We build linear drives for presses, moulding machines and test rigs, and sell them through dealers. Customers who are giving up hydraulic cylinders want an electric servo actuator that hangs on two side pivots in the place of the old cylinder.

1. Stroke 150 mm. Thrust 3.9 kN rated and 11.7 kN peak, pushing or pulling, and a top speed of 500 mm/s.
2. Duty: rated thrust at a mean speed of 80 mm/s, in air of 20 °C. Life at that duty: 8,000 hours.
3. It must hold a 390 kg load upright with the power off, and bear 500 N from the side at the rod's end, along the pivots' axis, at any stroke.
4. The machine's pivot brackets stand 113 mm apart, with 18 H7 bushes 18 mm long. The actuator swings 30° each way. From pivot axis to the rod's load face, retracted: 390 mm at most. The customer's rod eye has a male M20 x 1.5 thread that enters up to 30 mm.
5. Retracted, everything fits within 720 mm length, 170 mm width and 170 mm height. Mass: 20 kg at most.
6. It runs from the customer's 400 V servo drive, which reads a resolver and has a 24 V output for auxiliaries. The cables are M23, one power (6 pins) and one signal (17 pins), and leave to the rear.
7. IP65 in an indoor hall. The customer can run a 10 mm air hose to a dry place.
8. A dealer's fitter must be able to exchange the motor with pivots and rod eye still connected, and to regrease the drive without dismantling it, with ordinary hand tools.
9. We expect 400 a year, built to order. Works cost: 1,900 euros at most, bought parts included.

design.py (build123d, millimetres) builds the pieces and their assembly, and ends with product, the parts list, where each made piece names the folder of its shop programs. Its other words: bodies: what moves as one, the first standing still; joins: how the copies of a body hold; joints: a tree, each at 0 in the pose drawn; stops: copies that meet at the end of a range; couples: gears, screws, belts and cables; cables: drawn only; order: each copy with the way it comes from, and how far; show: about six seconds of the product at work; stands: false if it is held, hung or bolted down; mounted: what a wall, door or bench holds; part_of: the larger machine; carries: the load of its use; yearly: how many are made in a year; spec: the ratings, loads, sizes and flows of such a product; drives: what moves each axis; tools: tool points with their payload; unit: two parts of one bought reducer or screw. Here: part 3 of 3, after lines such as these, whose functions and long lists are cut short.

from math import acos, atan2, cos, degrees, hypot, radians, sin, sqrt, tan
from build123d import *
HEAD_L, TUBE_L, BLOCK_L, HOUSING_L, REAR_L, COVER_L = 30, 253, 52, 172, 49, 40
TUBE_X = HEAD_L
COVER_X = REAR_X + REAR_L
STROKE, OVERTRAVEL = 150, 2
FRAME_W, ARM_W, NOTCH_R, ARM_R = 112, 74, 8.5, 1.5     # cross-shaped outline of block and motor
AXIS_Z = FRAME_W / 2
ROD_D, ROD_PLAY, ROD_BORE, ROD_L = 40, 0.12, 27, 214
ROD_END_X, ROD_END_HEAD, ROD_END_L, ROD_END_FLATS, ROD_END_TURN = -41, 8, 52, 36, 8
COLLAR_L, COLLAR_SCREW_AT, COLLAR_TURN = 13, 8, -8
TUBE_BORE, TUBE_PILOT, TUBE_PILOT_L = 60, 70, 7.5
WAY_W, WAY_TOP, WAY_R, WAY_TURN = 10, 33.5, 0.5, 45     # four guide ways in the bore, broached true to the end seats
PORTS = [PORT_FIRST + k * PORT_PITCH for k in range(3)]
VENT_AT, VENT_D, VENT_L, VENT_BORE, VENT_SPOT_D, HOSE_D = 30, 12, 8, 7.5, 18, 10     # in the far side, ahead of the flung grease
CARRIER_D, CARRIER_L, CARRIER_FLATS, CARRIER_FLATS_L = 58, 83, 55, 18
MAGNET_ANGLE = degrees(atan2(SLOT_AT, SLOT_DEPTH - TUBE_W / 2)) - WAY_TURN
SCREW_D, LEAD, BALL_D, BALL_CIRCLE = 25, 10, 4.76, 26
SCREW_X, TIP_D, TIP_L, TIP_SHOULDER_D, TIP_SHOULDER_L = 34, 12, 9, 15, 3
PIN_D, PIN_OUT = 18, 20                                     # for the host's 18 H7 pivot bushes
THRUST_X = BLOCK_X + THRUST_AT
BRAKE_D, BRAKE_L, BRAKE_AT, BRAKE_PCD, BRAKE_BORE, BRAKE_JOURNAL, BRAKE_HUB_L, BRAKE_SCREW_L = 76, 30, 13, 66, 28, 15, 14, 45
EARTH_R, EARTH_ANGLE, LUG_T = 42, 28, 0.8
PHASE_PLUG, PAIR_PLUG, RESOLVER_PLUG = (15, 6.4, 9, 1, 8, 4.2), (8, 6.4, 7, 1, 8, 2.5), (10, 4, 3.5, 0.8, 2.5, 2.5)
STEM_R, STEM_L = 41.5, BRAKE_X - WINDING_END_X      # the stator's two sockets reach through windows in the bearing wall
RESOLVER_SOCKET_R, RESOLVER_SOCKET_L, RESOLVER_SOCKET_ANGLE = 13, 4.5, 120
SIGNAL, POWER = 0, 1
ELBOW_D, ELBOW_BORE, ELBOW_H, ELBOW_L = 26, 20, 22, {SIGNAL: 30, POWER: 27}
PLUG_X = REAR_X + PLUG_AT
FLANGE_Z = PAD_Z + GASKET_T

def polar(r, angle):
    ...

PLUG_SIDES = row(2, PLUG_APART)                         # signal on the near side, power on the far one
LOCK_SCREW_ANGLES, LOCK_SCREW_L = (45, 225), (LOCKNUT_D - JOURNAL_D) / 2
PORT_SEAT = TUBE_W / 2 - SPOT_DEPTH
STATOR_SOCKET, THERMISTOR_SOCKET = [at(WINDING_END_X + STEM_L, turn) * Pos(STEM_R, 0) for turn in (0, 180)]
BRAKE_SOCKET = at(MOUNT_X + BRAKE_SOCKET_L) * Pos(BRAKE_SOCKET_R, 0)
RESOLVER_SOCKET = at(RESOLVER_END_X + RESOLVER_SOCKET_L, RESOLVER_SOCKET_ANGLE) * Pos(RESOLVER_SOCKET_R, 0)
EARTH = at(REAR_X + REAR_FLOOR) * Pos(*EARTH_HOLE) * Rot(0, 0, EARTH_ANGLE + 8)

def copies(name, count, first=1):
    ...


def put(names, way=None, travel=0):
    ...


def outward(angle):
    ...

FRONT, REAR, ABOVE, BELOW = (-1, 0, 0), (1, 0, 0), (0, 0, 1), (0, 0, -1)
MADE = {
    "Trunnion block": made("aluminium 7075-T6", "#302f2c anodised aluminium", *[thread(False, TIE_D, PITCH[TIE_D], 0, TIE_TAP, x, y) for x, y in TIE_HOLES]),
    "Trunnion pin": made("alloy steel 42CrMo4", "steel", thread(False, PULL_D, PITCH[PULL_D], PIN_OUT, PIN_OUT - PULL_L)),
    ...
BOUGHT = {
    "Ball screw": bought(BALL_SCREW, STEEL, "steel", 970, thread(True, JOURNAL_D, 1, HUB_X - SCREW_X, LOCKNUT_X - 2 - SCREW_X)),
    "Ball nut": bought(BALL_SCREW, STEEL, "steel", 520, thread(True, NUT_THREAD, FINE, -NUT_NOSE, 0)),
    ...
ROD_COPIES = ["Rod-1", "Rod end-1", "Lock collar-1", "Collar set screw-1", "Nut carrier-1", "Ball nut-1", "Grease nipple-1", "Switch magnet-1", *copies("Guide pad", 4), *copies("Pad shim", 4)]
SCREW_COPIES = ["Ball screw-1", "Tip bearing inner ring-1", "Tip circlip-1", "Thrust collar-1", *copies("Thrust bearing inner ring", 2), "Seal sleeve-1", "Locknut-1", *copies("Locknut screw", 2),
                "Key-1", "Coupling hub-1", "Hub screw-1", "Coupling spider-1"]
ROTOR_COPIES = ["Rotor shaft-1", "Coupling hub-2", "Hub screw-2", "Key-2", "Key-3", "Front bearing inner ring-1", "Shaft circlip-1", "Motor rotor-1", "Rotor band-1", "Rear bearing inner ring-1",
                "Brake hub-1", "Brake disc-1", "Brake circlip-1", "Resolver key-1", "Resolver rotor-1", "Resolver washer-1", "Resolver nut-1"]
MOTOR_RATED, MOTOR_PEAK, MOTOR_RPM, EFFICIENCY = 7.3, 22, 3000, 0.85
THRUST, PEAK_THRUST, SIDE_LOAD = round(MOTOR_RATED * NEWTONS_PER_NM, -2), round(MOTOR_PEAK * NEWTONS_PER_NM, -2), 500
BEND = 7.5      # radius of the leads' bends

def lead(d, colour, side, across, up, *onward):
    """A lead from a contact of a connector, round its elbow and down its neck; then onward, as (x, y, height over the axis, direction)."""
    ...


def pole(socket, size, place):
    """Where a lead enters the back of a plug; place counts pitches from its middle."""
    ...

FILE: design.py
def winding_lead(d, colour, side, up, end):
    """Down round the brake in a slack bow, and forward into its plug."""
    hand, x = (1 if side == POWER else -1), PLUG_X - up

    def round_brake(at_x, angle, drift):
        y, high = polar(STEM_R + 0.5, angle)
        return at_x, hand * y, high, (drift, hand * sin(radians(angle)), -cos(radians(angle)))
    bow = x + 8
    return lead(d, colour, side, 3 * hand, up, (x, PLUG_SIDES[side] + 3 * hand, 40, BELOW), round_brake(x + 1, 49, 0.3), round_brake(bow, 20, 0), end)


def brake_lead(colour, across, place):
    """Rearward over the brake, and in a loop under the cover to its plug."""
    y, over, end = PLUG_SIDES[POWER] + across, BRAKE_D / 2 + 2, pole(BRAKE_SOCKET, PAIR_PLUG, place)
    high, x = sqrt(over ** 2 - y ** 2), PLUG_X + 3
    return lead(1.4, colour, POWER, across, -3, (x, y, high + BEND, BELOW), (x + BEND, y, high, REAR), (COVER_X, y, high, REAR), (end[0], y, high, REAR),
                (end[0] + 16 - 2 * place, *polar(35, 32), (0, *polar(1, -66))), end)


def earth_lead():
    end, across, up = (EARTH * Pos(0, 9, 1.6)).position, 1, 5
    return lead(2.2, "green", POWER, across, up, (PLUG_X - up, PLUG_SIDES[POWER] + across, 43, BELOW), (end.X, end.Y, end.Z - AXIS_Z, (0, *polar(1, EARTH_ANGLE - 82))))


def resolver_lead(colour, place):
    across, over, bend, end = -2 * place, BRAKE_D / 2 + 0.9, 6, pole(RESOLVER_SOCKET, RESOLVER_PLUG, place)
    y, x, angle = PLUG_SIDES[SIGNAL] + across, PLUG_X + 3, RESOLVER_SOCKET_ANGLE + 4 * place
    high, inward = sqrt(over ** 2 - y ** 2), (0, *polar(-1, RESOLVER_SOCKET_ANGLE))
    return lead(1.6, colour, SIGNAL, across, -3, (x, y, high + bend, BELOW), (x + bend, y, high, REAR), (COVER_X, y, high, REAR), (end[0], *polar(over, angle), REAR),
                (end[0] + bend, *polar(over - bend, angle), inward), (end[0] + bend, *[a - bend * b for a, b in zip(end[1:3], inward[1:])], inward), end)


# Tightening, in Nm: ball nut and rod 70, rod end 60, locknut 40, tie rod nuts and coupling hubs 10, block screws and resolver nut 8, retainer and rear housing 4,
# brake, shield and locknut screws 2.5, cover and earth 2, connector flanges 0.6, resolver clamp 0.3.
# Tie rods, nuts, pin plugs and all screws but the port plugs and the earth screw take a medium threadlocker; "joins" lists only the three heavy bonds
ORDER = [
    put("Trunnion block-1"),
    put("Trunnion pin-1", (0, -1, 0), 35),
    put("Trunnion pin-2", (0, 1, 0), 35),
    put("Pin plug-1", (0, -1, 0), 15),
    put("Pin plug-2", (0, 1, 0), 15),
    put(["Thrust bearing outer ring-1", "Thrust bearing inner ring-1"], REAR, 60),
    put(["Thrust bearing outer ring-2", "Thrust bearing inner ring-2"], REAR, 50),
    {"group": "retainer", "steps": [put("Bearing retainer-1"), put("Screw seal-1", REAR, 15)]},
    put("@retainer", REAR, 35),
    put(copies("Retainer screw", 6), REAR, 40),
    put("Buffer-2", FRONT, 15),
    put("Tube O-ring-2", FRONT, 15),
    put("Motor O-ring-1", REAR, 15),
    {"group": "screw", "steps": [
        put(["Ball screw-1", "Ball nut-1"]),
        put("Thrust collar-1", REAR, 85),
        {"group": "carrier", "steps": [put("Nut carrier-1"), put("Grease nipple-1", ABOVE, 12), put("Switch magnet-1", outward(MAGNET_ANGLE + WAY_TURN), 10)]},
        put("@carrier", FRONT, 245)]},
    put("@screw", FRONT, 100),
    put("Seal sleeve-1", REAR, 50),
    put("Locknut-1", REAR, 35),
    *[put(f"Locknut screw-{k + 1}", outward(angle), 15) for k, angle in enumerate(LOCK_SCREW_ANGLES)],
    {"group": "tip", "steps": [put("Tip bush-1"), put(["Tip bearing outer ring-1", "Tip bearing inner ring-1"], FRONT, 12)]},
    put("@tip", FRONT, 15),
    put("Tip circlip-1", FRONT, 10),
    put("Rod-1", FRONT, 185),
    *[put(f"{name}-{k + 1}", outward(90 * k + WAY_TURN), 15) for k in range(4) for name in ("Pad shim", "Guide pad")],
    put("Key-1", ABOVE, 60),
    put("Coupling hub-1", REAR, 25),
    put("Hub screw-1", (0, -1, 0), 60),
    put("Coupling spider-1", REAR, 20),
    put(copies("Tie rod", 4), FRONT, 30),
    put("Tube-1", FRONT, 310),
    {"group": "head", "steps": [put("Front head-1"), put("Rod bush-1", REAR, 40), put("Wiper-1", FRONT, 15), put("Buffer-1", REAR, 15), put("Tube O-ring-1", REAR, 15)]},
    put("@head", FRONT, 70),
    put(copies("Tie rod nut", 4), FRONT, 25),
    {"group": "rod end", "steps": [put("Rod end-1"), put("Lock collar-1", REAR, 45)]},
    put("@rod end", FRONT, 35),
    put("Collar set screw-1", outward(180 + COLLAR_TURN), 12),
    put(copies("Plug ring", 3), ABOVE, 10),
    put(copies("Port plug", 3), ABOVE, 15),
    put("Breather-1", (0, 1, 0), 12),

    {"group": "motor", "steps": [
        put("Stator housing-1"),
        put("Dowel-1", FRONT, 12),
        put("Dowel-2", REAR, 12),
        {"group": "stator", "steps": [put(["Stator core-1", "Stator winding-1", "Stator socket-1"]), put("Thermistor-1", REAR, 10)]},
        put("@stator", REAR, 100),
        put("Stator pin-1", BELOW, 12),
        {"group": "rotor", "steps": [
            put("Rotor shaft-1"),
            put(["Motor rotor-1", "Rotor band-1"], REAR, 165),
            put(["Rear bearing outer ring-1", "Rear bearing inner ring-1"], REAR, 85),
            {"group": "shield", "steps": [put("Front shield-1"), put(["Front bearing outer ring-1", "Front bearing inner ring-1"], REAR, 25), put("Bearing circlip-1", REAR, 12),
                                          put("Motor O-ring-3", REAR, 25)]},
            put("@shield", FRONT, 55),
            put("Shaft circlip-1", FRONT, 35),
            put("Shaft seal-1", FRONT, 35),
            put(["Key-2", "Key-3"], ABOVE, 15),
            put("Coupling hub-2", FRONT, 25),
            put("Hub screw-2", (0, 1, 0), 30)]},
        put("@rotor", FRONT, 255),
        put(copies("Shield screw", 4), FRONT, 90),
        {"group": "rear", "steps": [put("Rear housing-1"), put("Dowel-3", REAR, 12), put("Wave spring-1", FRONT, 25), put("Motor O-ring-2", FRONT, 15)]},
        put("@rear", REAR, 90),
        put(copies("Rear housing screw", 4), REAR, 70),
        put(copies("Connector gasket", 2), ABOVE, 10),
        put(["Connector flange-1", "Signal elbow-1", "Signal shell-1", "Signal insert-1"], ABOVE, 15),
        put(["Connector flange-2", "Power elbow-1", "Power shell-1", "Power insert-1"], ABOVE, 15),
        put(copies("Flange screw", 8), ABOVE, 20),      # each elbow is swivelled round to the front while its two rear screws go in
        put("Earth lug-1", REAR, 40),
        put("Earth washer-1", REAR, 40),
        put("Earth screw-1", REAR, 50),
        put(["Phase plug-1", "Two-pole plug-1"], REAR, 50),
        put(["Brake-1", "Brake socket-1", "Brake disc-1", "Brake hub-1"], REAR, 70),
        put("Brake circlip-1", REAR, 55),
        put("Resolver key-1", ABOVE, 10),
        put("Resolver mount-1", REAR, 40),
        put(copies("Brake screw", 3), REAR, 70),
        put(["Resolver stator-1", "Resolver socket-1", "Resolver rotor-1"], REAR, 30),
        put("Resolver washer-1", REAR, 15),
        put("Resolver nut-1", REAR, 15),
        put("Resolver clamp-1", REAR, 15),
        put(copies("Clamp screw", 3), REAR, 20),
        put(["Two-pole plug-2", "Resolver plug-1"], REAR, 15),
        put("Cable tie-1") | {"in_place": "tied"},
        {"group": "cover", "steps": [put("Rear cover-1"), put("Cover O-ring-1", FRONT, 15)]},
        put("@cover", REAR, 45),
        put(copies("Cover screw", 4), REAR, 50),
        put("Hot-surface sign-1", ABOVE, 15)]},
    put("@motor", REAR, 50),
    put(copies("Block screw", 4), FRONT, 70),
    put("Prop plate-1", ABOVE, 15),
]

product = {
    "name": "Electric linear servo actuator",
    "yearly": 400,
    "pieces": {name: {"folder": name.lower().replace(" ", "_"), **piece} for name, piece in MADE.items()} | BOUGHT,
    "bodies": {"housing": ["Trunnion block-1"], "rod": ROD_COPIES, "rotor": SCREW_COPIES + ROTOR_COPIES},
    "joins": [
        ["Rod bush-1", "Front head-1", "press"], ["Wiper-1", "Front head-1", "snap"], ["Buffer-1", "Front head-1", "snap"], ["Buffer-2", "Trunnion block-1", "snap"],
        ["Screw seal-1", "Bearing retainer-1", "press"], ["Shaft seal-1", "Front shield-1", "press"],
        *[[pad, "Nut carrier-1", "press"] for pad in copies("Guide pad", 4)], ["Grease nipple-1", "Nut carrier-1", "press"], ["Switch magnet-1", "Nut carrier-1", "glue"],
        *[[ring, "Ball screw-1", "press"] for ring in (*copies("Thrust bearing inner ring", 2), "Tip bearing inner ring-1")],
        ["Tip circlip-1", "Ball screw-1", "snap"], ["Tip bearing outer ring-1", "Tip bush-1", "snap"], *[[pin, "Trunnion block-1", "press"] for pin in copies("Trunnion pin", 2)],
        ["Coupling hub-1", "Ball screw-1", "clamp"], ["Coupling hub-2", "Rotor shaft-1", "clamp"],
        ["Dowel-1", "Stator housing-1", "press"], ["Dowel-2", "Stator housing-1", "press"], ["Dowel-3", "Rear housing-1", "press"], ["Stator pin-1", "Stator housing-1", "press"],
        ["Stator core-1", "Stator housing-1", "press"],     # clocked by its keyway on a mandrel, it drops into the housing heated to 150 C, a shrink fit
        ["Thermistor-1", "Stator winding-1", "glue"], ["Bearing circlip-1", "Front shield-1", "snap"],
        *[[piece, "Rotor shaft-1", "press"] for piece in ("Motor rotor-1", "Front bearing inner ring-1", "Rear bearing inner ring-1")],
        ["Shaft circlip-1", "Rotor shaft-1", "snap"], ["Brake circlip-1", "Rotor shaft-1", "snap"],
        ["Phase plug-1", "Stator socket-1", "snap"], ["Two-pole plug-1", "Thermistor-1", "snap"], ["Two-pole plug-2", "Brake socket-1", "snap"], ["Resolver plug-1", "Resolver socket-1", "snap"],
        ["Cable tie-1", "Brake-1", "tie"],
        ["Prop plate-1", "Trunnion block-1", "glue"], ["Hot-surface sign-1", "Stator housing-1", "glue"],
        # Threads that the drive or the host would work loose are bonded as well as tightened; the rod end with the weaker grade, so that it lets go first
        ["Ball nut-1", "Nut carrier-1", "glue"], ["Rod-1", "Nut carrier-1", "glue"], ["Rod end-1", "Rod-1", "glue"],
    ],
    "joints": [
        {"name": "stroke", "type": "slide", "on": "housing", "moves": "rod", "at": [0, 0, AXIS_Z], "axis": list(FRONT), "range": [-OVERTRAVEL, STROKE + OVERTRAVEL]},
        {"name": "rotor", "type": "hinge", "on": "housing", "moves": "rotor", "at": [THRUST_X, 0, AXIS_Z], "axis": list(REAR)},
    ],
    "stops": [{"joint": "stroke", "at": -OVERTRAVEL, "between": ["Nut carrier-1", "Buffer-2"]}, {"joint": "stroke", "at": STROKE + OVERTRAVEL, "between": ["Nut carrier-1", "Buffer-1"]}],
    "couples": [{"follows": "rotor", "drive": "stroke", "ratio": 360 / LEAD, "between": ["Ball screw-1", "Ball nut-1"], "unit": True}],
    "drives": [{"joint": "stroke", "by": ["Stator core-1", "Motor rotor-1"], "rated": THRUST, "peak": PEAK_THRUST, "speed": MOTOR_RPM / 60 * LEAD, "brake": True}],
    # The payload is moved along the rod's axis, as a weight lifted upright; across it the rod bears only SIDE_LOAD, along the pins, where the pivot does not give way
    "tools": [{"on": "Rod end-1", "at": [ROD_END_X, 0, AXIS_Z], "payload_kg": THRUST / 10}],
    "carries": [{"on": ["Rod end-1"], "newtons": THRUST, "way": list(REAR)}],
    # The servo drive stands in a cabinet of its own, with the fuses and the current limit; its stop circuit removes torque and drops the brake.
    # After power-up it finds home against the rear buffer, at 10 mm/s and a tenth of rated torque, and from there keeps the rod within the stroke.
    # Travel switches are the host's option: they go into the tube's side slot, where the carrier's magnet works them.
    # Power receptacle (far side), 630 V 28 A:
    #   U, V, W    inverter on a 565 V link, 6.1 A, 22 A peak, 1.5 mm2, by the phase plug to the winding
    #   PE         1.5 mm2, to the earth screw
    #   brake +, - the drive's 24 V output, 0.75 A, 0.5 mm2, by a two-pole plug to the brake's coil
    # Signal receptacle (near side):
    #   excitation, sine, cosine   the drive's resolver input, 7 V 10 kHz 50 mA, three twisted pairs, by the six-pole plug to the resolver
    #   PTC +, -   the drive's thermal input, 2.5 V, by a two-pole plug to the thermistor
    # The receptacles come wired; their plugs and the earth lug drop through the 16 mm necks.
    "cables": [
        *[winding_lead(2.2, colour, POWER, 2.5 * place, pole(STATOR_SOCKET, PHASE_PLUG, place)) for colour, place in (("brown", 1), ("black", 0), ("grey", -1))],
        earth_lead(), brake_lead("red", -2, 0.5), brake_lead("blue", -3.7, -0.5),
        resolver_lead("red", -1), resolver_lead("yellow", 0), resolver_lead("blue", 1),
        *[winding_lead(1, "white", SIGNAL, 2 - 2 * place, pole(THERMISTOR_SOCKET, PAIR_PLUG, place)) for place in (-0.5, 0.5)],
    ],
    "order": ORDER,
    "show": [{"move": {"stroke": STROKE}, "seconds": 1.5}, {"move": {"stroke": STROKE / 2}, "seconds": 1}, {"move": {"stroke": 0.8 * STROKE}, "seconds": 0.8},
             {"move": {"stroke": STROKE}, "seconds": 1.2}, {"move": {"stroke": 0}, "seconds": 1.5}],
    "stands": False,
    "mounted": copies("Trunnion pin", 2),
    "part_of": "press, moulding machine or test rig",
    "spec": {
        "grams": 16100,
        "size": [COVER_X + COVER_L - ROD_END_X, FRAME_W + 2 * PIN_OUT, FLANGE_Z + ELBOW_H + ELBOW_D / 2],
        "mates": [["Rod end-1", "M20x1.5"], ["Signal shell-1", "M23x1"], ["Power shell-1", "M23x1"]],
        "volts": 400, "watts": 2300, "ip": 65,
        "flows": [{"of": "grease", "bar": 0, "in": [TUBE_X + PORTS[-1], 0, AXIS_Z + CARRIER_D / 2 - 1], "out": [TUBE_X + PORTS[-1], 0, AXIS_Z + SCREW_D / 2 + 1], "bore": 1.5},
                  {"of": "air", "bar": 0, "in": [TUBE_X + VENT_AT, PORT_SEAT, AXIS_Z], "out": [TUBE_X + VENT_AT, (TUBE_BORE + ROD_D) / 4, AXIS_Z], "bore": 7},
                  {"of": "air", "bar": 0, "in": [TUBE_X + VENT_AT, PORT_SEAT, AXIS_Z], "out": [SCREW_X - 10, 0, AXIS_Z]}],
        "loads": [{"on": "Rod end-1", "newtons": PEAK_THRUST, "way": list(REAR), "at": [ROD_END_X, 0, AXIS_Z]}, {"on": "Rod end-1", "newtons": SIDE_LOAD, "way": [0, 1, 0], "at": [ROD_END_X, 0, AXIS_Z]}],
    },
}
